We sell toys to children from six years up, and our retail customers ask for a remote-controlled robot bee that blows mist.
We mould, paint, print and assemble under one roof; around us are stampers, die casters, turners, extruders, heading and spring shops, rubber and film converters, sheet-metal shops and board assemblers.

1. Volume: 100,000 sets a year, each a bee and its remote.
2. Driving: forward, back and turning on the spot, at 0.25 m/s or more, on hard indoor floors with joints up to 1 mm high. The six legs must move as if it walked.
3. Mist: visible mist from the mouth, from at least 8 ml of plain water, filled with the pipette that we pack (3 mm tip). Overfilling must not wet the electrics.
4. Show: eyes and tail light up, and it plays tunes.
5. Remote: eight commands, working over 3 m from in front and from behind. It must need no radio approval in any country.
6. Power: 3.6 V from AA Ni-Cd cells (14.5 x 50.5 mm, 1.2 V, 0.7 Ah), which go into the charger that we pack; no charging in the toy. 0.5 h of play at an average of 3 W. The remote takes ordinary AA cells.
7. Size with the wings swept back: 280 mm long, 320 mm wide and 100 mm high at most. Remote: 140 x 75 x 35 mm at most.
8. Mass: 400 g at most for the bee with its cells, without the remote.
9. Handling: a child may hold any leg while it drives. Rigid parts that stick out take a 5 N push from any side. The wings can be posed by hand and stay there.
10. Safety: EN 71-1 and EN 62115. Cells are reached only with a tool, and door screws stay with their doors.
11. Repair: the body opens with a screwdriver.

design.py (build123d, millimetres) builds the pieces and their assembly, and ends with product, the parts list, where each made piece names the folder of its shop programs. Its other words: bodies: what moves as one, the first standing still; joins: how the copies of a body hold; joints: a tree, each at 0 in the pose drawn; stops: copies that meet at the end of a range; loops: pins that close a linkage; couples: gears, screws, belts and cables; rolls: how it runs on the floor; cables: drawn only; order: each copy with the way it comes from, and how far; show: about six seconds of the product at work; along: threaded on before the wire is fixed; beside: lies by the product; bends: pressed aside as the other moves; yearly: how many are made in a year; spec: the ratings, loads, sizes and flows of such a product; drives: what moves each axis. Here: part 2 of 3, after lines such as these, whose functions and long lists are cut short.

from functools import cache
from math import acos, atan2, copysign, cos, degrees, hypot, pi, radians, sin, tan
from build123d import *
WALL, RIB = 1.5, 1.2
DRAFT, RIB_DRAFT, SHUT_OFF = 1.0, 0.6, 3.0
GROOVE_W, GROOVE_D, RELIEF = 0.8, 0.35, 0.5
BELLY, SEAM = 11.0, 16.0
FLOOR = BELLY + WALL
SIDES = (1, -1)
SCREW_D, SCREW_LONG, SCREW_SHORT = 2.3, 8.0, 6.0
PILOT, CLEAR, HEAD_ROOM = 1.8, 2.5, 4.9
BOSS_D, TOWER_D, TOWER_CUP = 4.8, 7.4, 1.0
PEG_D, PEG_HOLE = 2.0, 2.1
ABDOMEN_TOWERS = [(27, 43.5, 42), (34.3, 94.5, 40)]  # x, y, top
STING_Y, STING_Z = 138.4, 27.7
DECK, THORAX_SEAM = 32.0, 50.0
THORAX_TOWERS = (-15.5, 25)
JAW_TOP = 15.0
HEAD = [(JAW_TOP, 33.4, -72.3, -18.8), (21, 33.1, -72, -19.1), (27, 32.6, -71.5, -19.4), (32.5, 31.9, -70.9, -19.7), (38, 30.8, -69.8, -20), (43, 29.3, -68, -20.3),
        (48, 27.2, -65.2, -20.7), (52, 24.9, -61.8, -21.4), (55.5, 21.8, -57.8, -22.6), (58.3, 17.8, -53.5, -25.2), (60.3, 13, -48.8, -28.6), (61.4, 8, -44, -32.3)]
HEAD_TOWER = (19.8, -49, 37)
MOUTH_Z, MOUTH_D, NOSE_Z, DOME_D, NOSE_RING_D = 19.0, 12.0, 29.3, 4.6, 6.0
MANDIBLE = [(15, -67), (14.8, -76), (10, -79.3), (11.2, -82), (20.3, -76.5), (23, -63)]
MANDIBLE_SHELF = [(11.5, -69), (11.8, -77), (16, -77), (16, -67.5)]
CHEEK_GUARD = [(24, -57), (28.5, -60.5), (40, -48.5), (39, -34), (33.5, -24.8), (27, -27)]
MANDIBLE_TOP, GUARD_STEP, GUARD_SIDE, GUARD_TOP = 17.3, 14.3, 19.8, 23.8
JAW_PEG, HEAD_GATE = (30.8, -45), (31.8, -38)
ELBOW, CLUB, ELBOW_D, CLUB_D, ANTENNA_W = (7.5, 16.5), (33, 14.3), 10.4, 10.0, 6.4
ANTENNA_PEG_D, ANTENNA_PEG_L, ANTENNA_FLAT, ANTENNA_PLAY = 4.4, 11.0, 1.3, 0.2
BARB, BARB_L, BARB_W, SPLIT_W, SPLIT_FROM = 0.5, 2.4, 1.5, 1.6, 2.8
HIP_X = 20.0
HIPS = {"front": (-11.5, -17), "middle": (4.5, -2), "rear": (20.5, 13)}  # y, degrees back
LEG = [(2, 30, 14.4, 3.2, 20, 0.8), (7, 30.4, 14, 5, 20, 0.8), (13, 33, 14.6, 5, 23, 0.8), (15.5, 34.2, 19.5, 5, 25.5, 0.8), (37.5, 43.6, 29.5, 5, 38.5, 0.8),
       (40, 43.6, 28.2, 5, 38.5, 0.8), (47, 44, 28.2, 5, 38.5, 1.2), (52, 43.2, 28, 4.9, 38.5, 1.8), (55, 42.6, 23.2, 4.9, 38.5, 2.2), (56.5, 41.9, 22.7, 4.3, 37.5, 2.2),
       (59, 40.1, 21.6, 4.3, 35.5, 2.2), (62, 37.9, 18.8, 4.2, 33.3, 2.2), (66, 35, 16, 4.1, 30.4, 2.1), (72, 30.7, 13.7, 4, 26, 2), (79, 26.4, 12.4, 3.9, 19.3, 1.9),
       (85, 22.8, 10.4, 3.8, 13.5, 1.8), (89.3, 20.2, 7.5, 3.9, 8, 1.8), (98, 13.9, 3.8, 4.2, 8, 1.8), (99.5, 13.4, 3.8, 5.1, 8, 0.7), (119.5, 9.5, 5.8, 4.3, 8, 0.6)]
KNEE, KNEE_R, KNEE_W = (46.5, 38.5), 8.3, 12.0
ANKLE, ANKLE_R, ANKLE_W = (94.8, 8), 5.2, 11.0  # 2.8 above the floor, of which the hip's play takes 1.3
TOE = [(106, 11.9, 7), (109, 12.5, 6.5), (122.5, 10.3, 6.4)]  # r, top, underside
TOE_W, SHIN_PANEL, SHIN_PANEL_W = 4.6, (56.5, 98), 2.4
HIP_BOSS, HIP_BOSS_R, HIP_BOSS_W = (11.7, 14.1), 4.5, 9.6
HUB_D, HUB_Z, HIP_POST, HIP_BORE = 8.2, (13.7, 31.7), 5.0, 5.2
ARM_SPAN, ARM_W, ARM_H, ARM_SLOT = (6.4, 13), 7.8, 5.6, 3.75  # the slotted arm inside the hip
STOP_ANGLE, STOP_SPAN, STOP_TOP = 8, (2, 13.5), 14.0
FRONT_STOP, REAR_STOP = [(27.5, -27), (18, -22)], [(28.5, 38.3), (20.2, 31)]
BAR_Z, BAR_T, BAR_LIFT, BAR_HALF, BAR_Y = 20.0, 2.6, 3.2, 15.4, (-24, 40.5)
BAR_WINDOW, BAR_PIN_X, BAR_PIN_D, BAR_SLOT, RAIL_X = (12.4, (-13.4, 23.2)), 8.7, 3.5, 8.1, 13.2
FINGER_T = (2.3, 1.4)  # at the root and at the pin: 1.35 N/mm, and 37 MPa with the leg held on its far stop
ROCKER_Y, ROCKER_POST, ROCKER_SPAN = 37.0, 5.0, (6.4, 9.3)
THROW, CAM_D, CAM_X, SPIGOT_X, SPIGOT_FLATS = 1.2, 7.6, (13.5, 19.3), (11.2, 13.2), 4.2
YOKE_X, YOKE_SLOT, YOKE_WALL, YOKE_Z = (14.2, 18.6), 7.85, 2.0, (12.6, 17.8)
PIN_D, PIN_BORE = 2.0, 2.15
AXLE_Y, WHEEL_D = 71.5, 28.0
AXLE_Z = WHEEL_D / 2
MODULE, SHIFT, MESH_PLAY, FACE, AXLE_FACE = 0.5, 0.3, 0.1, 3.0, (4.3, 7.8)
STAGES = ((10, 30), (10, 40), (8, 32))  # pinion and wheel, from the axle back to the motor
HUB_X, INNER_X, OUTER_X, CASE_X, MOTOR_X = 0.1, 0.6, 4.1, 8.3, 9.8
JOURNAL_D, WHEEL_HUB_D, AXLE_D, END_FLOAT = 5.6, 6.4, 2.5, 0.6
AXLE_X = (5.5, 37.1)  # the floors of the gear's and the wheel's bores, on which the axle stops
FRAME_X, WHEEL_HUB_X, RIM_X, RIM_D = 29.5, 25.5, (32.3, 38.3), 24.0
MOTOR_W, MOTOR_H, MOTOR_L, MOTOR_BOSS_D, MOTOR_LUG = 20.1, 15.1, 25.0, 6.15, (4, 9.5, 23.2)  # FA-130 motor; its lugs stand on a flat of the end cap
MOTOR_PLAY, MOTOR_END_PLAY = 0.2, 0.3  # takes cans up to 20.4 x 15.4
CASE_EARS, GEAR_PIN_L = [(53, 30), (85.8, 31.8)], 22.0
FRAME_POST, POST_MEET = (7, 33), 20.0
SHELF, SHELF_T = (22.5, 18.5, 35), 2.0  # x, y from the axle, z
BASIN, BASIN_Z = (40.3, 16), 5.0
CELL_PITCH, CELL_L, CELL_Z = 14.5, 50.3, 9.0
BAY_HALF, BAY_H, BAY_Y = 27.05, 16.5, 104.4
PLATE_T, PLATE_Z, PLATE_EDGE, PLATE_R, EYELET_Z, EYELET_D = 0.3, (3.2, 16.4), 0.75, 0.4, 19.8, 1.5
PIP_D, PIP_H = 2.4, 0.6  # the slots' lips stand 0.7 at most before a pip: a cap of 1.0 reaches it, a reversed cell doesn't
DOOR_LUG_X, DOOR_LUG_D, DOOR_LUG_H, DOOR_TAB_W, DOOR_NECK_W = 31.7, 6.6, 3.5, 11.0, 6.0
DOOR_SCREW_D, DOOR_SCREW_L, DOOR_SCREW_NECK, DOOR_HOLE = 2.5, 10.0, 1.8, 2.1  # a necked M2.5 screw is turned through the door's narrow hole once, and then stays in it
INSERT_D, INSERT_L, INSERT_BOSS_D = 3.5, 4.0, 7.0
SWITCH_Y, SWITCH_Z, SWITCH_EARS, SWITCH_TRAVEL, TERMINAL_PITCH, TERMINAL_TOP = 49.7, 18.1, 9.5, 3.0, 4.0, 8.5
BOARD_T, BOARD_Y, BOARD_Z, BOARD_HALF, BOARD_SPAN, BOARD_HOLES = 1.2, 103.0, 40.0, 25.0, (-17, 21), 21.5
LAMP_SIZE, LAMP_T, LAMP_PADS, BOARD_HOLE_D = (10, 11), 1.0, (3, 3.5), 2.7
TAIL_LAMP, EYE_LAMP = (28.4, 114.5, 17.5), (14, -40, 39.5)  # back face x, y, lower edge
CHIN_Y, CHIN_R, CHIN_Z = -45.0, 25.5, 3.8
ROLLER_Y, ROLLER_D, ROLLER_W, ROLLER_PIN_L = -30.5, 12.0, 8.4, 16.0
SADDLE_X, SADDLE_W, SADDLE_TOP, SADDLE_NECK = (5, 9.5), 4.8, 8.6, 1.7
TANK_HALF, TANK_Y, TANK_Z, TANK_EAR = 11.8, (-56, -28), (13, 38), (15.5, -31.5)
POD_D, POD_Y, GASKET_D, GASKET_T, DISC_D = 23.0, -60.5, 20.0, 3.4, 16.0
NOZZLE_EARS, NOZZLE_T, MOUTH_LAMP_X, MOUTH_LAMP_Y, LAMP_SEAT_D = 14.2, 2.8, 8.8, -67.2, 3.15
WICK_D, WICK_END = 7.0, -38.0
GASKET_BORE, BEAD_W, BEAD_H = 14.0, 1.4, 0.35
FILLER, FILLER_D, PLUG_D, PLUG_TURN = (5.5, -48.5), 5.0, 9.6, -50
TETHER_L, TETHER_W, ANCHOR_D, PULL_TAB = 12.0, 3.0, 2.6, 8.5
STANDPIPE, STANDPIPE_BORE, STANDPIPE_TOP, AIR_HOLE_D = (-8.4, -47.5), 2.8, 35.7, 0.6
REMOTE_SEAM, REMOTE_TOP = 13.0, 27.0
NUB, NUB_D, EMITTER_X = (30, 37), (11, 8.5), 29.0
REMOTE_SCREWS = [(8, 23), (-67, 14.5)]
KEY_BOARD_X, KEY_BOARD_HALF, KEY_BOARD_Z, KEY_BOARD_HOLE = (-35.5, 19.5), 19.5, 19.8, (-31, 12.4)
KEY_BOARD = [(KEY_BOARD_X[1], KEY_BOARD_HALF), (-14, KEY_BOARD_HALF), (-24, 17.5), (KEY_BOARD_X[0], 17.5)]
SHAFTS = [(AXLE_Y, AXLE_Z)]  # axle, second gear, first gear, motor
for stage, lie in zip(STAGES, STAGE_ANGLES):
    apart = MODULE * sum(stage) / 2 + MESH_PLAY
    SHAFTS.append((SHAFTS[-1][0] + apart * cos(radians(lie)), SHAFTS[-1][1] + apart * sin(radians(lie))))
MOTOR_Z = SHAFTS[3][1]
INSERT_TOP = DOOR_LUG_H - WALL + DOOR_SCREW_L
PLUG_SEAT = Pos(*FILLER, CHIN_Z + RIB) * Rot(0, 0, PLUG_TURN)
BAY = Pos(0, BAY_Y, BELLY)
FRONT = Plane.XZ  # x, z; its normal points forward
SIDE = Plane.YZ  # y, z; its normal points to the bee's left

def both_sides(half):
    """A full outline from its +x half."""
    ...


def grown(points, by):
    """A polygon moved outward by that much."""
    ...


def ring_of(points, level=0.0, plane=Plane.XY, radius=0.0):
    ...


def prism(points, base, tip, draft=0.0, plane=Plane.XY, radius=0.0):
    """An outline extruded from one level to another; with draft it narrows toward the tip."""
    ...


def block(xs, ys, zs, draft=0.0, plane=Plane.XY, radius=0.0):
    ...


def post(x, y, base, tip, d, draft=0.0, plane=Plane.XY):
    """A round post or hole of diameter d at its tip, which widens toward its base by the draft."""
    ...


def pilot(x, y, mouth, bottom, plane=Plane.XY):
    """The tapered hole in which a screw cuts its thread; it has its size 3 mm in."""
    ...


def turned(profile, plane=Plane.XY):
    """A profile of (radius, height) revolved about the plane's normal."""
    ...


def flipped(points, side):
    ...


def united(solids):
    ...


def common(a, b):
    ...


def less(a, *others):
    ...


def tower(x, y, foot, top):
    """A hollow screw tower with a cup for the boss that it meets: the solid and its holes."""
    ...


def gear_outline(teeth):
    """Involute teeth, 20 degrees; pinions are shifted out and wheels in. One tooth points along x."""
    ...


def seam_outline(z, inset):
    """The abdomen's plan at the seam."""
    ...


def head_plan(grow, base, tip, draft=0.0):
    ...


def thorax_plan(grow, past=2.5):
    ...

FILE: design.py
def make_jaw():
    with BuildPart() as jaw:
        for side in SIDES:
            mandible, guard = flipped(MANDIBLE, side), flipped(CHEEK_GUARD, side)
            add([prism(mandible, FLOOR, MANDIBLE_TOP, 3), prism(flipped(MANDIBLE_SHELF, side), FLOOR, JAW_TOP - 0.2, 3)])
            ridge = [(side * min(abs(u), 34), min(max(v, -55), -28) + k * 0.1) for k, (u, v) in enumerate(grown(guard, -0.8))]
            add(prism(grown(guard, 0.3), FLOOR, GUARD_STEP, DRAFT))
            loft([Face(ring_of(guard, FLOOR)), Face(ring_of(grown(guard, -0.3), GUARD_SIDE)), Face(ring_of(ridge, GUARD_TOP))], ruled=True)
        add(head_plan(0.5, GUARD_TOP + 1, FLOOR - 1, RIB_DRAFT), mode=Mode.SUBTRACT)
        add(less(head_plan(0.6, FLOOR, JAW_TOP, DRAFT), head_plan(-4.7, FLOOR - 1, JAW_TOP + 1)))
        # Pockets from below, pegs' holes, the gap for the mouth and the way for the bars
        for side in SIDES:
            add(less(prism(grown(flipped(CHEEK_GUARD, side), -WALL), FLOOR - 1, GUARD_SIDE - 0.8, 2), head_plan(1.7, GUARD_TOP, FLOOR - 2, RIB_DRAFT)), mode=Mode.SUBTRACT)
            add(prism(flipped([(16.4, -71.5), (16.4, -76.5), (19, -75.5), (20.3, -69.8)], side), FLOOR - 1, MANDIBLE_TOP - WALL, 2), mode=Mode.SUBTRACT)
            add(post(side * JAW_PEG[0], JAW_PEG[1], FLOOR - 1, JAW_TOP + 1, PEG_HOLE), mode=Mode.SUBTRACT)
        add(post(0, THORAX_TOWERS[0], FLOOR - 1, JAW_TOP + 1, TOWER_D + 1), mode=Mode.SUBTRACT)  # clears the front tower
        add(block((HEAD_GATE[0] - 0.4, HEAD_GATE[0] + 1.6), (HEAD_GATE[1] - 2.6, HEAD_GATE[1] + 2.6), (JAW_TOP - 0.4, JAW_TOP + 0.1)), mode=Mode.SUBTRACT)  # clears the head's gate
        add([block((-MOUTH_D / 2 - 0.2, MOUTH_D / 2 + 0.2), (-76, -64), (FLOOR - 1, JAW_TOP + 1)), block((-BAR_HALF - 0.4, BAR_HALF + 0.4), (-26, -15), (FLOOR + RIB, JAW_TOP + 1))], mode=Mode.SUBTRACT)
    return jaw.part


def make_antenna():
    """In its own plane: x forward, y up from the seat on the brow."""
    stem = Plane((0, 0, 0), (0, 0, 1), (*ELBOW, 0))
    (ex, ey), (cx, cy) = ELBOW, CLUB
    with BuildPart() as antenna:
        with BuildSketch():
            with BuildLine():
                ThreePointArc((ex, ey + 4.6), ((ex + cx) / 2, ey + 5.3), (cx + 1, cy + 4.8))
                Polyline((cx + 1, cy + 4.8), (cx, cy - 4), (cx - 6, cy - 2), (ex + 4, ey - 2.2), (ex, ey + 4.6))
            make_face()
            with Locations(CLUB):
                Circle(CLUB_D / 2)
            with Locations(*((ex + 7.5 + 2.4 * k, ey - 2.8 - 0.3 * k) for k in range(5))):
                Rectangle(1.3, 2)
        extrude(amount=ANTENNA_W / 2 - 0.6, both=True)
        with Locations(ELBOW):
            Cylinder(ELBOW_D / 2, ANTENNA_W)
        add(turned([(0, -1), (2.2, -1), (2.2, 6), (3.8, 6.2), (3.8, 7.4), (2.9, 11), (2.2, 11.4), (2.2, 14), (0, 14)], stem))
        add(block((-6, 6), (-6, 0), (-5, 5)), mode=Mode.SUBTRACT)
        # Collar, and a split peg with one flat, whose barbs spring out under the head's boss
        up, r, neck = Plane((0, 0, 0), (1, 0, 0), (0, 1, 0)), ANTENNA_PEG_D / 2, -ANTENNA_PEG_L - 0.1
        barb = turned([(0, neck - BARB_L), (r - 0.75, neck - BARB_L), (r, neck - BARB - 0.3), (r, neck), (0, neck)], up)
        peg = turned([(0, 0), (r, 0), (r, neck - BARB - 0.3), (r - 0.4, neck - BARB_L), (0, neck - BARB_L)], up)
        between = lambda low, high: block((-4, 4), (-20, 1), (low, high))
        add([post(0, 0, 0, 0.9, 5.7, 0, up), common(peg, between(-4, ANTENNA_FLAT)), *(common(Pos(side * BARB) * barb, between(-BARB_W / 2, BARB_W / 2)) for side in SIDES)])
        with BuildSketch():
            with Locations((0, -SPLIT_FROM - ANTENNA_PEG_L)):
                SlotOverall(2 * ANTENNA_PEG_L, SPLIT_W, rotation=90)
        extrude(amount=r, both=True, mode=Mode.SUBTRACT)
        # Both sides are hollowed to a web
        with BuildSketch(Plane.XY.offset(0.9)) as hollows:
            with Locations(ELBOW):
                Circle(ELBOW_D / 2 - 1.3)
            with Locations(CLUB):
                Circle(CLUB_D / 2 - 1.3)
            Polygon((ex + 5.6, ey - 0.8), (cx - 2, cy - 0.6), (cx, cy + 3.5), (ex + 13, ey + 3.9), (ex + 4.6, ey + 3.5), align=None)
            with Locations(Pos(Vector(ELBOW).normalized() * 8.6) * Rot(0, 0, degrees(atan2(ey, ex)))):
                Rectangle(3, 1.6)
        extrude(amount=4, mode=Mode.SUBTRACT)
        extrude(hollows.sketch.mirror(Plane.XY), amount=4, dir=(0, 0, -1), mode=Mode.SUBTRACT)
    return antenna.part


# ---------------------------------------------------------------- legs

def leg_section(r, top, under, half, widest, edge):
    shoulder = max(top - edge, widest + 0.3)
    side = [(half - 0.025 * (widest - under) - 0.02, under), (half, widest), (half - 0.025 * (shoulder - widest), shoulder), (half - edge - 0.025 * (shoulder - widest), top)]
    return Face(Wire.make_polygon([(r, y, z) for y, z in both_sides(side)]))


def make_leg():
    """Along x from the hip's axis; z = 0 is the floor."""
    with BuildPart() as leg:
        loft([leg_section(*row) for row in LEG], ruled=True)
        for (r, z), radius, width in ((KNEE, KNEE_R, KNEE_W), (ANKLE, ANKLE_R, ANKLE_W)):
            w = width / 2
            add(turned([(0, -w), (radius - 1.6, 0.35 - w), (radius, 1.6 - w), (radius, w - 1.6), (radius - 1.6, w - 0.35), (0, w)], Plane((r, 0, z), z_dir=(0, 1, 0))))
        loft([leg_section(r, top, under, TOE_W / 2, ANKLE[1], 0.4) for r, top, under in TOE], ruled=True)
        # Round boss under the hip, pointed panel on the shin
        (r, z), w = HIP_BOSS, HIP_BOSS_W / 2
        rounded = united([post(r, z, -6, 6, 2 * HIP_BOSS_R, 0, FRONT), block((0, 20), (-6, 6), (z, 22))])
        add(common(block((r - HIP_BOSS_R, r + HIP_BOSS_R), (-w, w), (21, 9), RIB_DRAFT), rounded))
        shin = [(r, top, 0.15 if r in SHIN_PANEL else SHIN_PANEL_W / 2) for r, top, *_ in LEG if SHIN_PANEL[0] <= r <= SHIN_PANEL[1]]
        loft([Face(Wire.make_polygon([(r, y, z) for y, z in both_sides([(half, top - GROOVE_D), (half + 0.1, top + 0.5)])])) for r, top, half in shin], ruled=True, mode=Mode.SUBTRACT)
        # Ribs under the thigh, and the rivet on it
        add([block((r, r + 1.1), (-4.4, 4.4), (23 + (r - 15.5) * 0.45, 18.9 + (r - 15.5) * 0.45), 2) for r in (17.5, 20, 22.5, 25, 27.5)])
        add(post(34, 0, 41, 42.9, 2.2, 10))
        # Cored from below
        rows = [(6.5, *LEG[1][1:]), *LEG[2:-1], (117.5, 9.9, 5.5, 4.3, 8, 0.6)]
        lean = lambda k: 1.0 * ((k == len(rows) - 1) - (k == 0))
        loft([Face(Wire.make_polygon([(r + lean(k) * (z < top - 5), y, z) for y, z in both_sides([(half - 1.5, under - (12 if r < 16 else 5)), (half - 1.55 - 0.015 * (top - under), top - 2)])]))
              for k, (r, top, under, half, _, _) in enumerate(rows)], ruled=True, mode=Mode.SUBTRACT)
        add(block((KNEE[0] - 3.7, KNEE[0] + 3.7), (-3, 3), (KNEE[1], KNEE[1] + 6), 3), mode=Mode.SUBTRACT)
        # A rib between the boss's cheeks, which meet the stops; hub and slotted arm
        add(block((HIP_BOSS[0] - WALL / 2, HIP_BOSS[0] + WALL / 2), (-4, 4), (31, 10.5), RIB_DRAFT))
        add([post(0, 0, BAR_Z, HUB_Z[0], HUB_D - 0.2, degrees(atan2(0.1, BAR_Z - HUB_Z[0]))), post(0, 0, BAR_Z, HUB_Z[1], HUB_D - 0.3, degrees(atan2(0.15, HUB_Z[1] - BAR_Z)))])
        with BuildSketch(Plane.XY.offset(BAR_Z)):
            near, far = ARM_SPAN
            with Locations((-(far + 1) / 2, 0)):
                SlotCenterToCenter(far - 1, ARM_W)
            with Locations((-(far + near) / 2, 0)):
                SlotCenterToCenter(far - near, ARM_SLOT, mode=Mode.SUBTRACT)
        extrude(amount=ARM_H / 2, both=True, taper=RIB_DRAFT)
        add(turned([(0, 13), (HIP_BORE / 2 + 0.7, 13), (HIP_BORE / 2 + 0.06, 14.1), (HIP_BORE / 2, BAR_Z), (HIP_BORE / 2 + 0.12, 31.3), (HIP_BORE / 2 + 0.7, 32.4), (0, 32.4)]), mode=Mode.SUBTRACT)
    return leg.part


# ---------------------------------------------------------------- cell bays in the bee

def bay_half_width(cells):
    return cells * CELL_PITCH / 2 + 0.1


def bay_plates(cells):
    """The contacts: end of the bay (1 or -1), first cell and number of cells that each spans."""
    return [(-1, 0, 1), (1, 0, 2), (-1, 1, 2), (1, 2, 1)] if cells == 3 else [(1, 0, 1), (-1, 0, 2), (1, 1, 1)]


def plate_y(cells, first, span):
    return (first + (span - cells) / 2) * CELL_PITCH


def bay_walls(cells, grow=0.0):
    """A cell bay from inside the housing; z = 0 is the door's outer face."""
    x, y, wall = BAY_HALF + RIB + grow, bay_half_width(cells) + RIB + grow, RIB + grow
    return [block((-x - 0.2, x + 0.2), (-y - 0.2, y + 0.2), (0.3, BAY_H + wall), RIB_DRAFT, radius=1.0),
            post(DOOR_LUG_X, 0, 0.3, DOOR_LUG_H + wall, DOOR_LUG_D + 0.3 + 2 * wall, DRAFT),
            block((BAY_HALF, DOOR_LUG_X), (-DOOR_NECK_W / 2 - 0.3 - wall, DOOR_NECK_W / 2 + 0.3 + wall), (0.3, PLATE_Z[0] + wall))]


def bay_boss():
    return post(DOOR_LUG_X, 0, DOOR_LUG_H, INSERT_TOP, INSERT_BOSS_D, DRAFT)


def insert_seat():
    """The insert goes in from inside, so that the screw draws it onto its shoulder."""
    r, floor = INSERT_D / 2, INSERT_TOP - INSERT_L
    return Pos(DOOR_LUG_X) * turned([(0, floor), (r, floor), (r, INSERT_TOP - 0.3), (r + 0.4, INSERT_TOP + 0.1), (0, INSERT_TOP + 0.1)])


def tab_window():
    return block((-BAY_HALF - RIB - 0.25, -BAY_HALF + 1), (-DOOR_TAB_W / 2 - 0.3, DOOR_TAB_W / 2 + 0.3), (-1, PLATE_Z[0]))


def bay_holes(cells):
    """The room for the cells, with slots for the contacts, a pocket for the door's lug and a window for its tab."""
    half, ribs, slots = bay_half_width(cells), [], []
    for end, first, span in bay_plates(cells):
        y, reach = plate_y(cells, first, span), span * CELL_PITCH / 2
        for edge in (y - reach, y + reach):
            ribs.append(block((end * (BAY_HALF - 1.55), end * (BAY_HALF + 1)), (edge - 2.05, edge + 2.05), (BAY_H + 1, PLATE_Z[0]), RIB_DRAFT))
        slots.append(block((end * (BAY_HALF - PLATE_T - 0.23), end * (BAY_HALF + 0.16)), (y - reach + PLATE_EDGE - 0.2, y + reach - PLATE_EDGE + 0.2), (2, BAY_H), RIB_DRAFT))
        if span == 1:
            slots.append(block((end * (BAY_HALF - 1.1), end * BAY_HALF), (y - 1.8, y + 1.8), (BAY_H - 1, BAY_H + 3)))
    room = less(block((-BAY_HALF - 0.19, BAY_HALF + 0.19), (-half - 0.19, half + 0.19), (-1, BAY_H), RIB_DRAFT), *ribs)
    lug = [post(DOOR_LUG_X, 0, -1, DOOR_LUG_H, DOOR_LUG_D + 0.4, DRAFT), block((BAY_HALF - 1, DOOR_LUG_X), (-DOOR_NECK_W / 2 - 0.3, DOOR_NECK_W / 2 + 0.3), (-1, PLATE_Z[0]))]
    return [room.solid(), *slots, *lug, post(DOOR_LUG_X, 0, 0, INSERT_TOP - INSERT_L, DOOR_SCREW_D + 0.3, RIB_DRAFT), tab_window()]


def make_door(cells):
    half = bay_half_width(cells)
    with BuildPart() as door:
        add(block((0.45 - BAY_HALF, BAY_HALF), (-half, half), (0, WALL), DRAFT, radius=0.8))
        # Teeth under the contacts, ribs between the cells, the tab, and the lug for the screw
        between, thick = [plate_y(cells, k, 2) for k in range(cells - 1)], PLATE_Z[0] - 0.3
        add([block((end * (BAY_HALF - 1.8), end * (BAY_HALF - back)), (y - 2.7, y + 2.7), (WALL, PLATE_Z[0] - 0.05)) for end, back in ((1, 0.05), (-1, 0.5)) for y in between])
        add([block((1.5 - BAY_HALF, BAY_HALF - 1.5), (y - RIB / 2, y + RIB / 2), (WALL, thick)) for y in between])
        add([block((-BAY_HALF - 3.2, 1 - BAY_HALF), (-DOOR_TAB_W / 2, DOOR_TAB_W / 2), (WALL + 0.1, thick)), block((0.5 - BAY_HALF, 5 - BAY_HALF), (-DOOR_TAB_W / 2, DOOR_TAB_W / 2), (WALL, thick))])
        add([block((BAY_HALF - 5, DOOR_LUG_X), (-DOOR_NECK_W / 2, DOOR_NECK_W / 2), (0, thick)), post(DOOR_LUG_X, 0, 0, DOOR_LUG_H, DOOR_LUG_D, DRAFT)])
        add([post(plate_y(cells, k, 1), CELL_Z, 1.5 - BAY_HALF, BAY_HALF - 1.5, CELL_PITCH + 0.1, 0, SIDE) for k in range(cells)], mode=Mode.SUBTRACT)
        with Locations(Plane((DOOR_LUG_X, 0, 0), z_dir=(0, 0, -1))):
            CounterBoreHole(DOOR_HOLE / 2, 2.35, DOOR_LUG_H - WALL)
        # Ribs that keep the cells up
        add([block((x - 0.6, x + 0.6), (1 - half, half - 1), (WALL, CELL_Z - CELL_PITCH / 2)) for x in (-14, 14)])
    return door.part


def make_battery_door():
    return make_door(3)


def make_remote_door():
    return make_door(2)


def contact_outline(span):
    """x across the bay, y up from the door's outer face."""
    half, (low, high) = span * CELL_PITCH / 2 - PLATE_EDGE, PLATE_Z
    tab = [(1.6, high), (1.6, high + 5), (-1.6, high + 5), (-1.6, high)] if span == 1 else []
    return [(-half, low), (half, low), (half, high), *tab, (-half, high)]


def contact_hole(span):
    """The die's pilot hole, which is an end contact's solder eye."""
    return 0, EYELET_Z if span == 1 else CELL_Z


def contact_pips(span):
    return [(plate_y(span, k, 1), CELL_Z) for k in range(span)]


def make_contact(span):
    with BuildPart() as contact:
        with BuildSketch() as flat:
            Polygon(*contact_outline(span), align=None)
            fillet(flat.vertices(), PLATE_R)
            with Locations(contact_hole(span)):
                Circle(EYELET_D / 2, mode=Mode.SUBTRACT)
        extrude(amount=PLATE_T)
        for level, mode in ((PLATE_T, Mode.ADD), (0, Mode.SUBTRACT)):
            with Locations(*((x, y, level) for x, y in contact_pips(span))):
                Cone(PIP_D / 2 + PIP_H, PIP_D / 2, PIP_H, align=(Align.CENTER, Align.CENTER, Align.MIN), mode=mode)
    return contact.part


def make_end_contact():
    return make_contact(1)


def make_bridge_contact():
    return make_contact(2)


def make_coil(outer, wire, length):
    with BuildPart() as coil:
        with BuildSketch():
            Circle(outer / 2)
            Circle(outer / 2 - wire, mode=Mode.SUBTRACT)
        extrude(amount=length)
    return coil.part


CELL_SPRING = (4.6, 0.4, 2 * (BAY_HALF - PLATE_T) - PIP_H - CELL_L)  # outside, wire, fitted length

WICK_SPRING = (5.0, 0.3, TANK_Y[1] - WALL - 0.25 - WICK_END)


def make_cell_spring():
    return make_coil(*CELL_SPRING)


def make_wick_spring():
    return make_coil(*WICK_SPRING)


# ---------------------------------------------------------------- chassis

def chin(grow=0.0, top=FLOOR):
    """The round pan under the head."""
    return Pos(0, CHIN_Y) * turned([(0, CHIN_Z - grow), (CHIN_R - 2.2 + grow * 0.5, CHIN_Z - grow), (CHIN_R - 0.5 + grow, CHIN_Z + 1.8 - grow * 0.5), (CHIN_R + grow, top), (0, top)])


def basin(grow=0.0, top=SEAM - 1):
    """The axle tunnel, with a wheel housing at each end."""
    x, y = BASIN[0] + grow, BASIN[1] + grow
    rear, step = BAY_Y - bay_half_width(3) + grow - 0.25, FRAME_X - 0.7 - grow
    return prism(both_sides([(x, AXLE_Y - y), (x, AXLE_Y + y), (step, AXLE_Y + y), (step, rear)]), top, BASIN_Z - grow, RIB_DRAFT, radius=1.0)


def chassis_towers():
    spots = [(side * x, y, BELLY + 0.5, top) for x, y, top in ABDOMEN_TOWERS for side in SIDES]
    spots += [(side * HEAD_TOWER[0], HEAD_TOWER[1], CHIN_Z + RIB - 0.1, HEAD_TOWER[2]) for side in SIDES]
    return spots + [(0, y, BELLY + 0.5, DECK) for y in THORAX_TOWERS]


def gearbox_boss_core(side):
    return post(side * SHELF[0], AXLE_Y - SHELF[1], BELLY - 1, SHELF[2] - 13.5, 2.2, DRAFT)


def stop_face(leg, way, span=STOP_SPAN):
    """Where the side of a left leg's boss lies at its rear (1) or front (-1) stop."""
    y, back = HIPS[leg]
    a, across = radians(back + way * STOP_ANGLE), way * (HIP_BOSS_W / 2 - 0.05)
    return [(HIP_X + r * cos(a) - across * sin(a), y + r * sin(a) + across * cos(a)) for r in span]


def stop_pads():
    """The plans of the left side's pads, from front to rear."""
    legs = list(HIPS)
    between = [stop_face(a, 1) + stop_face(b, -1)[::-1] for a, b in zip(legs, legs[1:])]
    return [stop_face(legs[0], -1) + FRONT_STOP, *between, stop_face(legs[-1], 1) + REAR_STOP]


def roller_seat():
    """Open downward: the floor presses the roller's pin into the saddles' roofs, and a neck keeps it from falling out."""
    z, r, neck, reach = ROLLER_D / 2, PIN_D / 2 + 0.05, SADDLE_NECK / 2, ROLLER_PIN_L / 2 + 0.3
    way_in = [(ROLLER_Y + y, level) for y, level in both_sides([(neck + 0.6, CHIN_Z - 0.5), (neck, z - 0.8), (neck, z)])]
    return united([post(ROLLER_Y, z, -reach, reach, 2 * r, 0, SIDE), prism(way_in, -reach, reach, 0, SIDE)])


def plug_recess(grow=0.0):
    """The filler plug, its tether and its tab lie flush in the chin."""
    half = PLUG_D / 2 + 0.4 + grow
    return PLUG_SEAT * block((-PULL_TAB - 2.5 - grow, TETHER_L + 3.2 + grow), (-half, half), (-RIB, grow), DRAFT, radius=half - 1)


def make_chassis():
    """Only its rim, chin and wheel housings show."""
    with BuildPart() as chassis:
        loft([Face(seam_outline(z, inset)) for z, inset in ((BELLY, 2.2), (SEAM - 1, 0.12), (SEAM, 0.1))], ruled=True)
        add(common(Solid.make_loft([seam_outline(SEAM, 1.75), seam_outline(SEAM + 2, 1.95)], ruled=True), block((-50, 50), (44, 140), (SEAM - 1, SEAM + 3))))  # a lip behind the shell, the lenses and the tail plate
        add([prism(thorax_plan(0.2), BELLY, FLOOR), head_plan(-1.2, BELLY, FLOOR), chin(), basin()])
        for side in SIDES:
            pads = [flipped(pad, side) for pad in stop_pads()]
            add([less(prism(pads[0], BELLY, STOP_TOP), head_plan(0.85, FLOOR, JAW_TOP)), *(prism(pad, BELLY, STOP_TOP) for pad in pads[1:])])
            add(common(prism(pads[-1], BELLY, SEAM - 1), Solid.extrude(Face(seam_outline(BELLY, 0.12)), (0, 0, SEAM - BELLY))))
            sweep = (5.8, STOP_SPAN[1] + 1)
            add([prism(flipped(stop_face(leg, -1, sweep) + stop_face(leg, 1, sweep)[::-1], side), BELLY - 1, STOP_TOP + 1) for leg in HIPS], mode=Mode.SUBTRACT)
        loft([Face(seam_outline(z, inset)) for z, inset in ((FLOOR, 3), (SEAM + 3, 2.85))], ruled=True, mode=Mode.SUBTRACT)
        add([block((-20.2, 20.2), (28, 36), (SEAM + 1, FLOOR)), chin(-RIB, FLOOR + 1), basin(-RIB, SEAM + 3)], mode=Mode.SUBTRACT)
        add([plug_recess(RIB), *(BAY * s for s in bay_walls(3) + [bay_boss()])])
        towers = [tower(*spot) for spot in chassis_towers()]
        add([post(x, y, foot, top, TOWER_D, RIB_DRAFT) if x == 0 else solid for (x, y, foot, top), (solid, _) in zip(chassis_towers(), towers)])
        add(post(0, ROCKER_Y, FLOOR, BAR_Z + BAR_LIFT + BAR_T, ROCKER_POST - 0.1, RIB_DRAFT))
        rail_top = BAR_Z - BAR_LIFT - BAR_T - 0.1
        add(block((sum(YOKE_X) / 2 - RIB / 2, sum(YOKE_X) / 2 + RIB / 2), (BAR_Y[1], AXLE_Y - BASIN[1] - 1), (FLOOR, rail_top)))
        holes = [hole for _, some in towers for hole in some] + [post(0, ROCKER_Y, BELLY - 1, BAR_Z + BAR_LIFT, 2, DRAFT)]
        for side in SIDES:
            # Hip posts, the pillars between the legs, and a rail under the lower bar
            ys = [y for y, _ in HIPS.values()]
            add([s for y in ys for s in (post(side * HIP_X, y, FLOOR, HUB_Z[0] - 0.1, HIP_POST + 2), post(side * HIP_X, y, FLOOR, FLOOR + 7, HIP_POST, RIB_DRAFT))])
            holes += [post(side * HIP_X, y, BELLY - 1, FLOOR + 5, 1.8, DRAFT) for y in ys]
            add([block((side * 25, side * 26.7), (y - 1.2, y + 1.2), (FLOOR, DECK - 0.1), RIB_DRAFT) for y in ((ys[0] + ys[1]) / 2 - 0.9, (ys[1] + ys[2]) / 2 + 0.65)])
            add([block((side * 18.4, side * 20.2), (28.5, 33.5), (FLOOR, DECK - 0.1), RIB_DRAFT), block((side * RAIL_X, side * (RAIL_X + RIB)), (-18, 38), (FLOOR, rail_top))])
            # Bosses for the gearbox, the board, the switch and the tank
            roof = BELLY + BAY_H + RIB
            for x, y, foot, top in ((SHELF[0], AXLE_Y - SHELF[1], FLOOR, SHELF[2]), (SHELF[0], AXLE_Y + SHELF[1], roof, SHELF[2]), (BOARD_HOLES, BOARD_Y, roof, BOARD_Z),
                                    (SWITCH_EARS, SWITCH_Y, FLOOR, SWITCH_Z), (*TANK_EAR, CHIN_Z + RIB, TANK_Z[0])):
                add(post(side * x, y, foot, top, BOSS_D, RIB_DRAFT))
                holes.append(pilot(side * x, y, top, max(foot - 0.5, top - SCREW_LONG)))
            holes.append(gearbox_boss_core(side))
            # Saddle for the roller's pin, with ribs to the chin's wall and to the tank's boss
            pan, (inner, outer) = CHIN_Z + RIB, SADDLE_X
            add(block((side * inner, side * outer), (ROLLER_Y - SADDLE_W / 2, ROLLER_Y + SADDLE_W / 2), (pan, SADDLE_TOP), RIB_DRAFT))
            ribs = [block((side * (outer - RIB), side * outer), (ROLLER_Y - 9, CHIN_Y + CHIN_R), (pan, BELLY), RIB_DRAFT), block((side * outer - side, side * CHIN_R), (TANK_EAR[1] - RIB / 2, TANK_EAR[1] + RIB / 2), (pan, BELLY), RIB_DRAFT)]
            add(common(united(ribs), chin(-RIB / 2)))
            # Peg for the jaw, rib behind the tail plate, ledge for a tail lamp
            add([post(side * JAW_PEG[0], JAW_PEG[1], FLOOR, JAW_TOP - 0.3, PEG_D), block((side * 6.9, side * (6.9 + RIB)), (BAY_Y + bay_half_width(3) + 0.6, STING_Y - 1.85), (FLOOR, STING_Z - 3.7), RIB_DRAFT)])
            add([block((side * 28, side * (TAIL_LAMP[0] + LAMP_T)), (TAIL_LAMP[1] + d - 0.6, TAIL_LAMP[1] + d + 0.6), (FLOOR, TAIL_LAMP[2]), RIB_DRAFT) for d in (-3.5, 3.5)])
            holes.append(block((side * (RIM_X[0] - 0.6), side * (RIM_X[1] + 0.6)), (AXLE_Y - 12.6, AXLE_Y + 12.6), (BASIN_Z - 1, BASIN_Z + RIB + 0.01)))
        holes += [roller_seat(), plug_recess(), PLUG_SEAT * post(TETHER_L, 0, -1, 2, ANCHOR_D + 0.1), post(*STANDPIPE, CHIN_Z - 1, CHIN_Z + 2, STANDPIPE_BORE + 3.1),
                  block((-SADDLE_X[0], SADDLE_X[0]), (ROLLER_Y - 6.6, ROLLER_Y + 6.6), (CHIN_Z - 1, CHIN_Z + RIB + 0.01)),
                  block((-MOTOR_X - 0.4, MOTOR_X + 0.4), (AXLE_Y - 6.5, AXLE_Y + 6.5), (BASIN_Z - 1, BASIN_Z + RIB + 0.01)),
                  block((-2 - SWITCH_TRAVEL / 2, 2 + SWITCH_TRAVEL / 2), (SWITCH_Y - 2, SWITCH_Y + 2), (BELLY - 1, FLOOR + 1)),
                  post(*FILLER, CHIN_Z - 1, CHIN_Z + 3, FILLER_D + 3)]
        add(holes, mode=Mode.SUBTRACT)
        add([BAY * s for s in bay_holes(3) + [insert_seat()]], mode=Mode.SUBTRACT)
    return chassis.part


# ---------------------------------------------------------------- wheel drive
# These pieces are drawn along their own z, which is the bee's x measured from its middle.

def case_outline(grow=0.0):
    """The gear room: the gears' circles, bridged by tangents."""
    rooms = [(*SHAFTS[0], 8.4), (*SHAFTS[1], 10.9), (*SHAFTS[2], 10.9), (SHAFTS[3][0] - 1.2, MOTOR_Z + 0.5, 8.6)]
    with BuildSketch() as plan:
        with BuildLine():
            chain = [rooms[k] for k in (0, 3, 2, 1)]
            normals = []
            for (x0, y0, r0), (x1, y1, r1) in zip(chain, chain[1:] + chain[:1]):
                normals.append(atan2(y1 - y0, x1 - x0) - acos((r0 - r1) / hypot(x1 - x0, y1 - y0)))
            for k, (x, y, r) in enumerate(chain):
                on = lambda a, c=(x, y, r): (c[0] + (c[2] + grow) * cos(a), c[1] + (c[2] + grow) * sin(a))
                a, b = normals[k - 1], normals[k]
                ThreePointArc(on(a), on(a + (b - a) % (2 * pi) / 2), on(b))
                Line(on(b), on(b, chain[(k + 1) % 4]))
        make_face()
    return plan.face()


def case_body(grow, base, tip):
    lean = (tip - base) * tan(radians(RIB_DRAFT))
    return Solid.make_loft([Pos(0, 0, base) * case_outline(grow + lean).outer_wire(), Pos(0, 0, tip) * case_outline(grow).outer_wire()], ruled=True)


def make_gearbox_half(side):
    posts = [(AXLE_Y + way * FRAME_POST[0], FRAME_POST[1]) for way in SIDES]
    with BuildPart() as half:
        add(case_body(RIB, 0, MOTOR_X))
        add([post(y, z, 0, WALL if side > 0 else SCREW_LONG, BOSS_D + 0.6, DRAFT) for y, z in CASE_EARS])
        add([block((y, y + way * 6.5), (z - 2, z + 2), (0, WALL if side > 0 else SCREW_LONG), DRAFT) for (y, z), way in zip(CASE_EARS, (1, -1))])
        add([post(y, z, 0, POST_MEET, BOSS_D, RIB_DRAFT) for y, z in posts] + [post(*SHAFTS[0], MOTOR_X, SPIGOT_X[0] - 0.5, JOURNAL_D + 2.6)])
        add(less(united([post(*SHAFTS[k], MOTOR_X, GEAR_PIN_L / 2 + WALL, PIN_D + 2.2) for k in (1, 2)]), Pos(AXLE_Y) * motor_cup(MOTOR_PLAY, MOTOR_X, POST_MEET)))
        add(case_body(0, -1, CASE_X), mode=Mode.SUBTRACT)
        holes = [post(y, z, -1, 10, CLEAR) if side > 0 else pilot(y, z, 1.2, SCREW_LONG + 1) for y, z in CASE_EARS] + [pilot(y, z, POST_MEET, MOTOR_X) for y, z in posts]
        seat = MOTOR_BOSS_D / 2 + 0.08
        holes += [post(*SHAFTS[0], 7, 12, JOURNAL_D + 0.2), Pos(*SHAFTS[3]) * turned([(0, 7), (seat, 7), (seat, MOTOR_X - 0.4), (seat + 0.4, MOTOR_X), (0, MOTOR_X)]),
                  *(post(*SHAFTS[k], 7, GEAR_PIN_L / 2 + 0.5, PIN_D + 0.05) for k in (1, 2))]
        add(holes, mode=Mode.SUBTRACT)
        # A spigot round each screw sets the halves to each other
        for y, z in CASE_EARS:
            if side > 0:
                add(less(post(y, z, 0, -1, 3.9), post(y, z, 1, -2, CLEAR)))
            else:
                add(post(y, z, -1, 1.2, 4), mode=Mode.SUBTRACT)
        if side < 0:
            mirror(about=Plane.XZ, mode=Mode.REPLACE)
    return half.part


def make_left_gearbox_half():
    return make_gearbox_half(1)


def make_right_gearbox_half():
    return make_gearbox_half(-1)


def motor_outline(grow, level):
    """The 130 motor's can: round, with two flats."""
    r, h = MOTOR_W / 2 + grow, MOTOR_H / 2 + grow
    x = (r * r - h * h) ** 0.5
    arcs = [Edge.make_three_point_arc((s * x, -s * h, level), (s * r, 0, level), (s * x, s * h, level)) for s in SIDES]
    return Wire([arcs[0], Edge.make_line((x, h, level), (-x, h, level)), arcs[1], Edge.make_line((-x, -h, level), (x, -h, level))])


def motor_cup(grow, base, tip):
    return Pos(0, MOTOR_Z) * Solid.make_loft([motor_outline(grow + (tip - base) * tan(radians(RIB_DRAFT)), base), motor_outline(grow, tip)], ruled=True)


def lug_window():
    """Opens the top of the cup for the motor's lugs, leads and suppressor."""
    half = MOTOR_LUG[0] + 1.6
    return block((-half, half), (MOTOR_Z + MOTOR_H / 2 - 1, MOTOR_Z + MOTOR_H), (FRAME_X - 1, MOTOR_X + MOTOR_L + MOTOR_END_PLAY), SHUT_OFF)


def make_side_frame():
    """Holds a motor's rear end and the outer end of an axle; x = 0 is under both."""
    end, outer = MOTOR_X + MOTOR_L + MOTOR_END_PLAY, FRAME_X + WALL
    with BuildPart() as frame:
        with BuildSketch(Plane.XY.offset(FRAME_X)):
            Polygon(*both_sides([(5, AXLE_Z), (11.5, FRAME_POST[1] - 3), (11.5, MOTOR_Z)]), align=None)
            with Locations((0, AXLE_Z)):
                Circle(5)
        extrude(amount=WALL)
        add([motor_cup(MOTOR_PLAY + RIB, FRAME_X, end + RIB), post(0, AXLE_Z, FRAME_X, FRAME_X - 2, WHEEL_HUB_D + 2.8)])
        for way in SIDES:
            add(post(way * FRAME_POST[0], FRAME_POST[1], FRAME_X, POST_MEET, TOWER_D - 0.3, RIB_DRAFT))
            add(block((way * 9.5, way * (SHELF[1] + 3.2)), (SHELF[2] - 0.03, SHELF[2] + SHELF_T + 0.03), (FRAME_X, SHELF[0] - 3), RIB_DRAFT))
            with BuildSketch(Plane.XZ.offset(-SHELF[2] + 1)):
                with Locations((way * SHELF[1], SHELF[0] - 2)):
                    SlotCenterToCenter(4, CLEAR, rotation=90)
            extrude(amount=-4, mode=Mode.SUBTRACT)
            add([post(way * FRAME_POST[0], FRAME_POST[1], outer + 0.5, POST_MEET + WALL, HEAD_ROOM - 0.2, RIB_DRAFT), post(way * FRAME_POST[0], FRAME_POST[1], POST_MEET - 1, outer, CLEAR)], mode=Mode.SUBTRACT)
        mouth = Pos(0, MOTOR_Z) * Solid.make_loft([motor_outline(MOTOR_PLAY + 0.45, FRAME_X), motor_outline(MOTOR_PLAY, FRAME_X + 0.5)], ruled=True)
        add([motor_cup(MOTOR_PLAY, SHELF[0], end), mouth, post(0, AXLE_Z, 26, 32, WHEEL_HUB_D + 0.2), post(0, MOTOR_Z, end - 1, end + 2, 10.5), lug_window()], mode=Mode.SUBTRACT)
    return frame.part


def make_compound_gear(wheel, pinion, wheel_inside):
    wheel_x, pinion_x = (INNER_X, (INNER_X + FACE, CASE_X - 0.2)) if wheel_inside else (OUTER_X, (HUB_X, OUTER_X))
    with BuildPart() as gear:
        extrude(Pos(0, 0, wheel_x) * gear_outline(wheel), amount=FACE, dir=(0, 0, 1))
        extrude(Pos(0, 0, pinion_x[0]) * gear_outline(pinion), amount=pinion_x[1] - pinion_x[0], dir=(0, 0, 1))
        add(post(0, 0, INNER_X, HUB_X, 6) if wheel_inside else post(0, 0, OUTER_X + FACE, CASE_X - 0.2, 6))
        Hole(PIN_BORE / 2)
    return gear.part


def make_first_gear():
    return make_compound_gear(STAGES[2][1], STAGES[1][0], False)


def make_second_gear():
    return make_compound_gear(STAGES[1][1], STAGES[0][0], True)


def spigot(grow, base, tip):
    """The axle gear's end, whose two flats turn the eccentric."""
    flat = SPIGOT_FLATS / 2 + grow
    return common(post(0, 0, base, tip, JOURNAL_D - 0.2 + 2 * grow), block((-4, 4), (-flat, flat), (base, tip)))


def make_axle_gear():
    (inner, outer), (shoulder, tip), bore = AXLE_FACE, SPIGOT_X, AXLE_D / 2 - 0.03
    with BuildPart() as gear:
        extrude(Pos(0, 0, inner) * gear_outline(STAGES[0][1]), amount=outer - inner, dir=(0, 0, 1))
        add([post(0, 0, outer, CASE_X - END_FLOAT / 2, JOURNAL_D + 2), post(0, 0, outer, shoulder, JOURNAL_D), spigot(0, shoulder, tip)])
        add(turned([(0, AXLE_X[0]), (bore, AXLE_X[0]), (bore, shoulder - 0.3), (bore + 0.08, shoulder), (bore + 0.08, tip - 0.3), (bore + 0.38, tip), (0, tip)]), mode=Mode.SUBTRACT)
    return gear.part


def make_eccentric():
    """A collar with the spigot's socket, the cam, and a sleeve that the wheel's hub keeps in place."""
    (start, end), bore, tip = CAM_X, AXLE_D / 2 + 0.08, WHEEL_HUB_X - 0.3
    with BuildPart() as eccentric:
        add([post(0, 0, start, SPIGOT_X[0], JOURNAL_D + 2.6), post(THROW, 0, start, end, CAM_D - 0.06, RIB_DRAFT), post(0, 0, end, tip, 4.6, RIB_DRAFT)])
        add([spigot(0.08, SPIGOT_X[0], SPIGOT_X[1] + 0.1), post(THROW + 2.1, 0, end + 0.1, start + 1.2, 1.4, RIB_DRAFT)], mode=Mode.SUBTRACT)
        add(turned([(0, SPIGOT_X[0]), (bore + 0.13, SPIGOT_X[0]), (bore, tip - 0.3), (bore + 0.3, tip), (0, tip)]), mode=Mode.SUBTRACT)
    return eccentric.part


def make_axle():
    """Knurled at both ends."""
    with BuildPart() as axle:
        with Locations((0, 0, AXLE_X[0])):
            Cylinder(AXLE_D / 2, AXLE_X[1] - AXLE_X[0], align=(Align.CENTER, Align.CENTER, Align.MIN))
        chamfer(axle.edges().filter_by(GeomType.CIRCLE), 0.3)
    return axle.part


def make_wheel():
    (inner, outer), r, hub, bore = RIM_X, RIM_D / 2, WHEEL_HUB_D / 2, AXLE_D / 2 - 0.03
    collar = FRAME_X + WALL + END_FLOAT / 2
    with BuildPart() as wheel:
        with BuildSketch(FRONT):
            Polygon((bore, inner), (bore + 0.06, inner - 0.3), (bore + 0.2, WHEEL_HUB_X + 0.3), (bore + 0.5, WHEEL_HUB_X), (hub - 0.37, WHEEL_HUB_X), (hub - 0.07, WHEEL_HUB_X + 0.3), (hub + 0.03, collar),
                    (hub + 1.1, collar), (hub + 1.2, inner), (r + 0.8, inner), (r + 0.75, inner + 1), (r + 0.04, inner + 1), (r - 0.05, outer), (r - 1.3, outer),
                    (r - 1.4, inner + WALL), (hub - 0.3, inner + WALL), (hub - 0.4, outer), (0, outer), (0, AXLE_X[1]), (bore, AXLE_X[1]), align=None)
        revolve(axis=Axis.Z)
        with BuildSketch(Plane.XY.offset(inner + WALL)):
            with PolarLocations((r + hub) / 2 - 0.8, 5):
                Rectangle(r - hub - 0.4, 1.2)
        extrude(amount=2.8, taper=DRAFT)
    return wheel.part


def make_tyre():
    with BuildPart() as tyre:
        with BuildSketch(FRONT) as section:
            Polygon((RIM_D / 2 - 0.3, RIM_X[0] + 1), (WHEEL_D / 2, RIM_X[0] + 1), (WHEEL_D / 2, RIM_X[1]), (RIM_D / 2 - 0.3, RIM_X[1]), align=None)
            fillet(section.vertices().group_by(Axis.X)[-1], 0.8)
        revolve(axis=Axis.Z)
    return tyre.part


def bar_pin(leg, side):
    """Where a bar's pin stands in that leg's slot."""
    y, back = HIPS[leg]
    return side * BAR_PIN_X, y - (HIP_X - BAR_PIN_X) * tan(radians(back))


TRIPOD = (("front", 1), ("middle", -1), ("rear", 1))


def bar_frame():
    """As it lies under the legs' arms, z = 0 amid them. Each leg's pin stands on a spring finger, which gives when the leg is held or pushed to its stop."""
    (half, (front, rear)), (root, tip) = BAR_WINDOW, FINGER_T
    with BuildPart() as bar:
        with BuildSketch(Plane.XY.offset(-BAR_LIFT - BAR_T)) as plate:
            with Locations((0, sum(BAR_Y) / 2)):
                RectangleRounded(2 * BAR_HALF, BAR_Y[1] - BAR_Y[0], 1.5)
            with Locations((0, (front + rear) / 2)):
                Rectangle(2 * half, rear - front, mode=Mode.SUBTRACT)
            for leg, side in TRIPOD:
                x, y = bar_pin(leg, side)
                Polygon(*[(-side * half, y - root / 2), (x, y - tip / 2), (x, y + tip / 2), (-side * half, y + root / 2)][::side], align=None)
                with Locations((x, y)):
                    Circle(BAR_PIN_D / 2 + 0.4)
            fillet([v for v in plate.vertices() if abs(abs(v.X) - half) < 0.01], 1.2)
            for y, width in (*((y, BAR_SLOT) for y in THORAX_TOWERS), (ROCKER_Y, ROCKER_POST + 0.6)):
                with Locations((0, y)):
                    SlotCenterToCenter(2 * THROW + 0.6, width, rotation=90, mode=Mode.SUBTRACT)
        extrude(amount=BAR_T)
        for x, y in [*(bar_pin(*key) for key in TRIPOD), (BAR_PIN_X, ROCKER_Y)]:
            r, top = BAR_PIN_D / 2, ARM_H / 2 - 0.3
            add(Pos(x, y) * turned([(0, -BAR_LIFT), (r + 0.06, -BAR_LIFT), (r, top - 0.4), (r - 0.4, top), (0, top)]))
    return bar.part


def make_upper_leg_bar():
    """It lies turned over on the legs' arms."""
    return bar_frame()


def yoke_slot():
    """Open at the top, where the eccentric comes down into it."""
    (low, top), r = (z - BAR_Z for z in YOKE_Z), YOKE_SLOT / 2
    jaws = [(AXLE_Y + y, z) for y, z in both_sides([(r, low), (r + 0.05, top - 0.8), (r + 0.85, top + 0.1)])]
    return united([post(AXLE_Y, low, YOKE_X[0] - 1, YOKE_X[1] + 1, YOKE_SLOT, 0, SIDE), prism(jaws, YOKE_X[0] - 1, YOKE_X[1] + 1, 0, SIDE)])


def make_lower_leg_bar():
    """The frame, with a tail that ends in a yoke round the eccentric."""
    (inner, outer), (low, top), r, under = YOKE_X, (z - BAR_Z for z in YOKE_Z), YOKE_SLOT / 2 + YOKE_WALL, -BAR_LIFT - BAR_T
    with BuildPart() as bar:
        add(bar_frame())
        with BuildSketch(Plane.XY.offset(under)):
            Polygon((BAR_HALF, BAR_Y[1] - 5), (outer, BAR_Y[1] - 2), (outer, AXLE_Y - r + 1), (inner, AXLE_Y - r + 1), (inner, BAR_Y[1] + 5), (inner - 5, BAR_Y[1]), (BAR_HALF - 3, BAR_Y[1] - 5), align=None)
        extrude(amount=BAR_T)
        plan, bow = (YOKE_X, (AXLE_Y - r, AXLE_Y + r)), united([post(AXLE_Y, low, 0, 30, 2 * r, 0, SIDE), block((0, 30), (AXLE_Y - 9, AXLE_Y + 9), (low, 0))])
        add([block(*plan, (under, top), RIB_DRAFT), common(block(*plan, (under, low - r - 1), RIB_DRAFT), bow)])
        add(yoke_slot(), mode=Mode.SUBTRACT)
    return bar.part


def make_rocker():
    """Lies between the bars, with a pin of each in its slots, so that they always move against each other."""
    near, far = ROCKER_SPAN
    with BuildPart() as rocker:
        with BuildSketch():
            SlotCenterToCenter(2 * far, ARM_W)
            Circle(ROCKER_POST / 2 + 1.9)
            Circle(ROCKER_POST / 2 + 0.12, mode=Mode.SUBTRACT)
            with GridLocations(near + far, 0, 2, 1):
                SlotCenterToCenter(far - near, ARM_SLOT, mode=Mode.SUBTRACT)
        extrude(amount=ARM_H / 2, both=True, taper=RIB_DRAFT)
    return rocker.part


def make_roller():
    r, w = ROLLER_D / 2, ROLLER_W / 2
    with BuildPart() as roller:
        with BuildSketch(FRONT):
            with BuildLine():
                for way in SIDES:
                    Polyline((PIN_BORE / 2, 0), (PIN_BORE / 2, way * (w + 0.3)), (2.2, way * (w + 0.3)), (2.3, way * 0.8), (r - 2, way * 0.8), (r - 1.9, way * w), (r - 0.7, way * w))
                ThreePointArc((r - 0.7, w), (r, 0), (r - 0.7, -w))
            make_face()
        revolve(axis=Axis.Z)
    return roller.part



def tank_box(inset, base, tip, draft):
    return block((inset - TANK_HALF, TANK_HALF - inset), (TANK_Y[0] + inset, TANK_Y[1] - inset), (base, tip), draft, radius=0.6)


def tank_drafts():
    """What lies behind the pod under the floor, and behind the nozzle's bosses: both faces lean."""
    low, end = TANK_Z[0], POD_Y + SCREW_LONG
    return [prism(outline, -40, 40, 0, SIDE) for outline in ([(TANK_Y[0] + 0.8, low), (TANK_Y[0] + 0.5, 0), (0, 0), (0, low)],
                                                            [(end + 0.3, low), (end, MOUTH_Z + 3), (0, MOUTH_Z + 3), (0, low)])]


def standpipe_bore():
    return post(*STANDPIPE, CHIN_Z - 1, STANDPIPE_TOP - 1, STANDPIPE_BORE, RIB_DRAFT)


def make_tank():
    (low, top), seat = TANK_Z, -POD_Y - GASKET_T + 0.5
    with BuildPart() as tank:
        add(tank_box(0, low, top, RIB_DRAFT))
        behind, lean = tank_drafts()
        add(less(post(0, MOUTH_Z, -TANK_Y[0] - 0.8, -POD_Y, POD_D, DRAFT, FRONT), behind))
        for side in SIDES:
            web = block((side * 10.5, side * NOZZLE_EARS), (MOUTH_Z - 1.9, MOUTH_Z + 1.9), (-POD_Y - SCREW_LONG - 0.4, -POD_Y), DRAFT, FRONT)
            add(less(post(side * NOZZLE_EARS, MOUTH_Z, -POD_Y - SCREW_LONG - 0.4, -POD_Y, BOSS_D, DRAFT, FRONT).fuse(web), lean))
            add([post(side * TANK_EAR[0], TANK_EAR[1], low, low + WALL, 6), block((side * 10, side * TANK_EAR[0]), (TANK_EAR[1] - 3, TANK_EAR[1] + 3), (low, low + WALL))])
        add([post(*FILLER, low, CHIN_Z + RIB, FILLER_D + 2.6, RIB_DRAFT), post(*STANDPIPE, low, CHIN_Z, STANDPIPE_BORE + 2.7, RIB_DRAFT)])
        add(tank_box(WALL, top + 1, low + WALL, RIB_DRAFT), mode=Mode.SUBTRACT)
        # Air comes in up a standpipe and through a pinhole in its top; water that passes while the bee is filled on its back leaves under the chin
        add(post(*STANDPIPE, low + WALL, STANDPIPE_TOP, STANDPIPE_BORE + 2.2, RIB_DRAFT))
        add([standpipe_bore(), post(*STANDPIPE, STANDPIPE_TOP - 2, STANDPIPE_TOP + 1, AIR_HOLE_D)], mode=Mode.SUBTRACT)
        # Trough for the wick's end and its spring
        add([block((side * (WICK_D / 2 + 0.1), side * (WICK_D / 2 + 0.1 + RIB)), (WICK_END - 5, TANK_Y[1] - 1), (low + WALL, MOUTH_Z + 1.5), RIB_DRAFT) for side in SIDES])
        add(block((-0.6, 0.6), (WICK_END - 5, TANK_Y[1] - 1), (low + WALL, MOUTH_Z - WICK_D / 2 - 0.05)))
        holes = [post(0, MOUTH_Z, -POD_Y + 1, seat, GASKET_D, 0, FRONT), post(0, MOUTH_Z, -POD_Y, -TANK_Y[0] - 2.2, WICK_D + 0.3, 0, FRONT), post(*FILLER, CHIN_Z - 1, low + WALL + 0.01, FILLER_D, RIB_DRAFT)]
        holes += [h for side in SIDES for h in (pilot(side * NOZZLE_EARS, MOUTH_Z, -POD_Y, -POD_Y - SCREW_LONG + 0.9, FRONT), post(side * TANK_EAR[0], TANK_EAR[1], low - 1, low + 2, CLEAR))]
        add(holes, mode=Mode.SUBTRACT)
    return tank.part


def make_tank_lid():
    top, (x, y, z) = TANK_Z[1], EYE_LAMP
    with BuildPart() as lid:
        add([tank_box(0.25, top, top + WALL, 0), block((-x - 2.5, x + 2.5), (y - 5, y + 5), (top, top + WALL), radius=1.0)])
        add(less(tank_box(WALL + 0.1, top, top - 2, 2), tank_box(WALL + 1.3, top - 3, top + 1, 0)))
        add(block((-0.7, 0.7), (WICK_END - 4, TANK_Y[1] - 3.5), (top, MOUTH_Z + WICK_D / 2 + 0.1), RIB_DRAFT * 0.9))
        # Stands for the eye lamps
        add([block((side * (x - 1.3), side * x), (y - 4, y + 4), (z, z + 6), RIB_DRAFT) for side in SIDES])
    return lid.part


def make_disc_gasket():
    """A ring with an inner groove for the mist disc. Tank and nozzle press on two narrow beads over the disc's rim, and squeeze the lips 19%."""
    r, h, bore = GASKET_D / 2 - 0.25, GASKET_T / 2, GASKET_BORE / 2
    half = [(DISC_D / 2, 0.4), (bore, 0.4), (bore, h), (bore + BEAD_W - BEAD_H, h), (bore + BEAD_W, h - BEAD_H), (r, h - BEAD_H)]
    with BuildPart() as gasket:
        with BuildSketch(FRONT):
            Polygon(*[(u, -v) for u, v in half], *reversed(half), align=None)
        revolve(axis=Axis.Z)
    return gasket.part


def make_filler_plug():
    """z = 0 is the face that seats. It has a tab to pull, and a tether whose barb stays in the chin."""
    r, peg = FILLER_D / 2, ANCHOR_D / 2
    with BuildPart() as plug:
        with BuildSketch(FRONT):
            Polygon((0, -RIB), (PLUG_D / 2, -RIB), (PLUG_D / 2, 0), (r + 0.4, 0), (r + 0.4, 4.2), (r - 0.3, 5), (1.2, 5), (1.3, 0.6), (0, 0.6), align=None)
        revolve(axis=Axis.Z)
        add([block((-PULL_TAB, 0), (-2, 2), (-RIB, -0.3), radius=1.5), block((0, TETHER_L), (-TETHER_W / 2, TETHER_W / 2), (-RIB, -0.3))])
        add(Pos(TETHER_L) * turned([(0, -RIB), (peg + 1.2, -RIB), (peg + 1.2, 0), (peg, 0), (peg, RIB + 0.1), (peg + 0.5, RIB + 0.1), (peg - 0.4, RIB + 2.6), (0, RIB + 2.6)]))
    return plug.part


def lead_groove():
    """In the nozzle's back, for the disc's leads."""
    return block((-1.1, 1.1), (5.5, POD_D / 2 + 1), (-1, WALL))


def make_nozzle():
    """Along its own z from the tank's face: clamps the disc and forms the mouth."""
    mouth, lamp = POD_Y - HEAD[0][2] - 0.2, POD_Y - MOUTH_LAMP_Y
    with BuildPart() as nozzle:
        with BuildSketch():
            Circle(POD_D / 2)
            SlotCenterToCenter(2 * NOZZLE_EARS, 5.6)
            with Locations((NOZZLE_EARS, 0), (-NOZZLE_EARS, 0)):
                Circle(CLEAR / 2, mode=Mode.SUBTRACT)
        extrude(amount=NOZZLE_T)
        add([post(0, 0, NOZZLE_T, mouth, MOUTH_D - 0.25, RIB_DRAFT), block((1 - MOUTH_LAMP_X, MOUTH_LAMP_X - 1), (-2.6, 2.6), (NOZZLE_T, lamp + 2.5), RIB_DRAFT)])
        add(turned([(0, -1), (3, -1), (3, WALL), (4.1, WALL + 2), (4.6, mouth - 1), (5.2, mouth + 0.1), (0, mouth + 0.1)]), mode=Mode.SUBTRACT)
        add(post(0, lamp, -MOUTH_LAMP_X, MOUTH_LAMP_X, LAMP_SEAT_D, 0, SIDE), mode=Mode.SUBTRACT)
        add(lead_groove(), mode=Mode.SUBTRACT)
    return nozzle.part


# ---------------------------------------------------------------- boards

def board_outline(width, length):
    return [(-width / 2, -length / 2), (width / 2, -length / 2), (width / 2, length / 2), (-width / 2, length / 2)]


MAIN_OUTLINE = both_sides([(BOARD_HALF, y) for y in BOARD_SPAN])
MAIN_HOLES = [(side * BOARD_HOLES, 0) for side in SIDES]
KEY_HOLES = [(KEY_BOARD_HOLE[0], side * KEY_BOARD_HOLE[1]) for side in SIDES]
KEY_OUTLINE = [(x, -y) for x, y in reversed(KEY_BOARD)] + KEY_BOARD

def make_board(outline, thickness, holes=()):
    with BuildPart() as board:
        with BuildSketch():
            Polygon(*outline, align=None)
            if holes:
                with Locations(*holes):
                    Circle(BOARD_HOLE_D / 2, mode=Mode.SUBTRACT)
        extrude(amount=thickness)
    return board.part


def make_main_board():
    return make_board(MAIN_OUTLINE, BOARD_T, MAIN_HOLES)


def make_lamp_board():
    return make_board(board_outline(*LAMP_SIZE), LAMP_T)


def make_key_board():
    return make_board(KEY_OUTLINE, BOARD_T, KEY_HOLES)


# ---------------------------------------------------------------- remote

def remote_screws():
    return [(x, side * y) for x, y in REMOTE_SCREWS for side in SIDES]


def nub_body():
    return turned([(0, NUB[0]), (NUB_D[0] / 2, NUB[0]), (NUB_D[1] / 2, NUB[1]), (0, NUB[1])], Plane((0, 0, REMOTE_SEAM), z_dir=(1, 0, 0)))


def nub_bore():
    """The seat of a 5 mm emitter, with a groove for its flange."""
    x = EMITTER_X
    return turned([(0, x - 2), (2.6, x - 2), (2.6, x - 0.1), (3.05, x - 0.1), (3.05, x + 1.1), (2.6, x + 1.1), (2.6, NUB[1] + 1), (0, NUB[1] + 1)], Plane((0, 0, REMOTE_SEAM), z_dir=(1, 0, 0)))
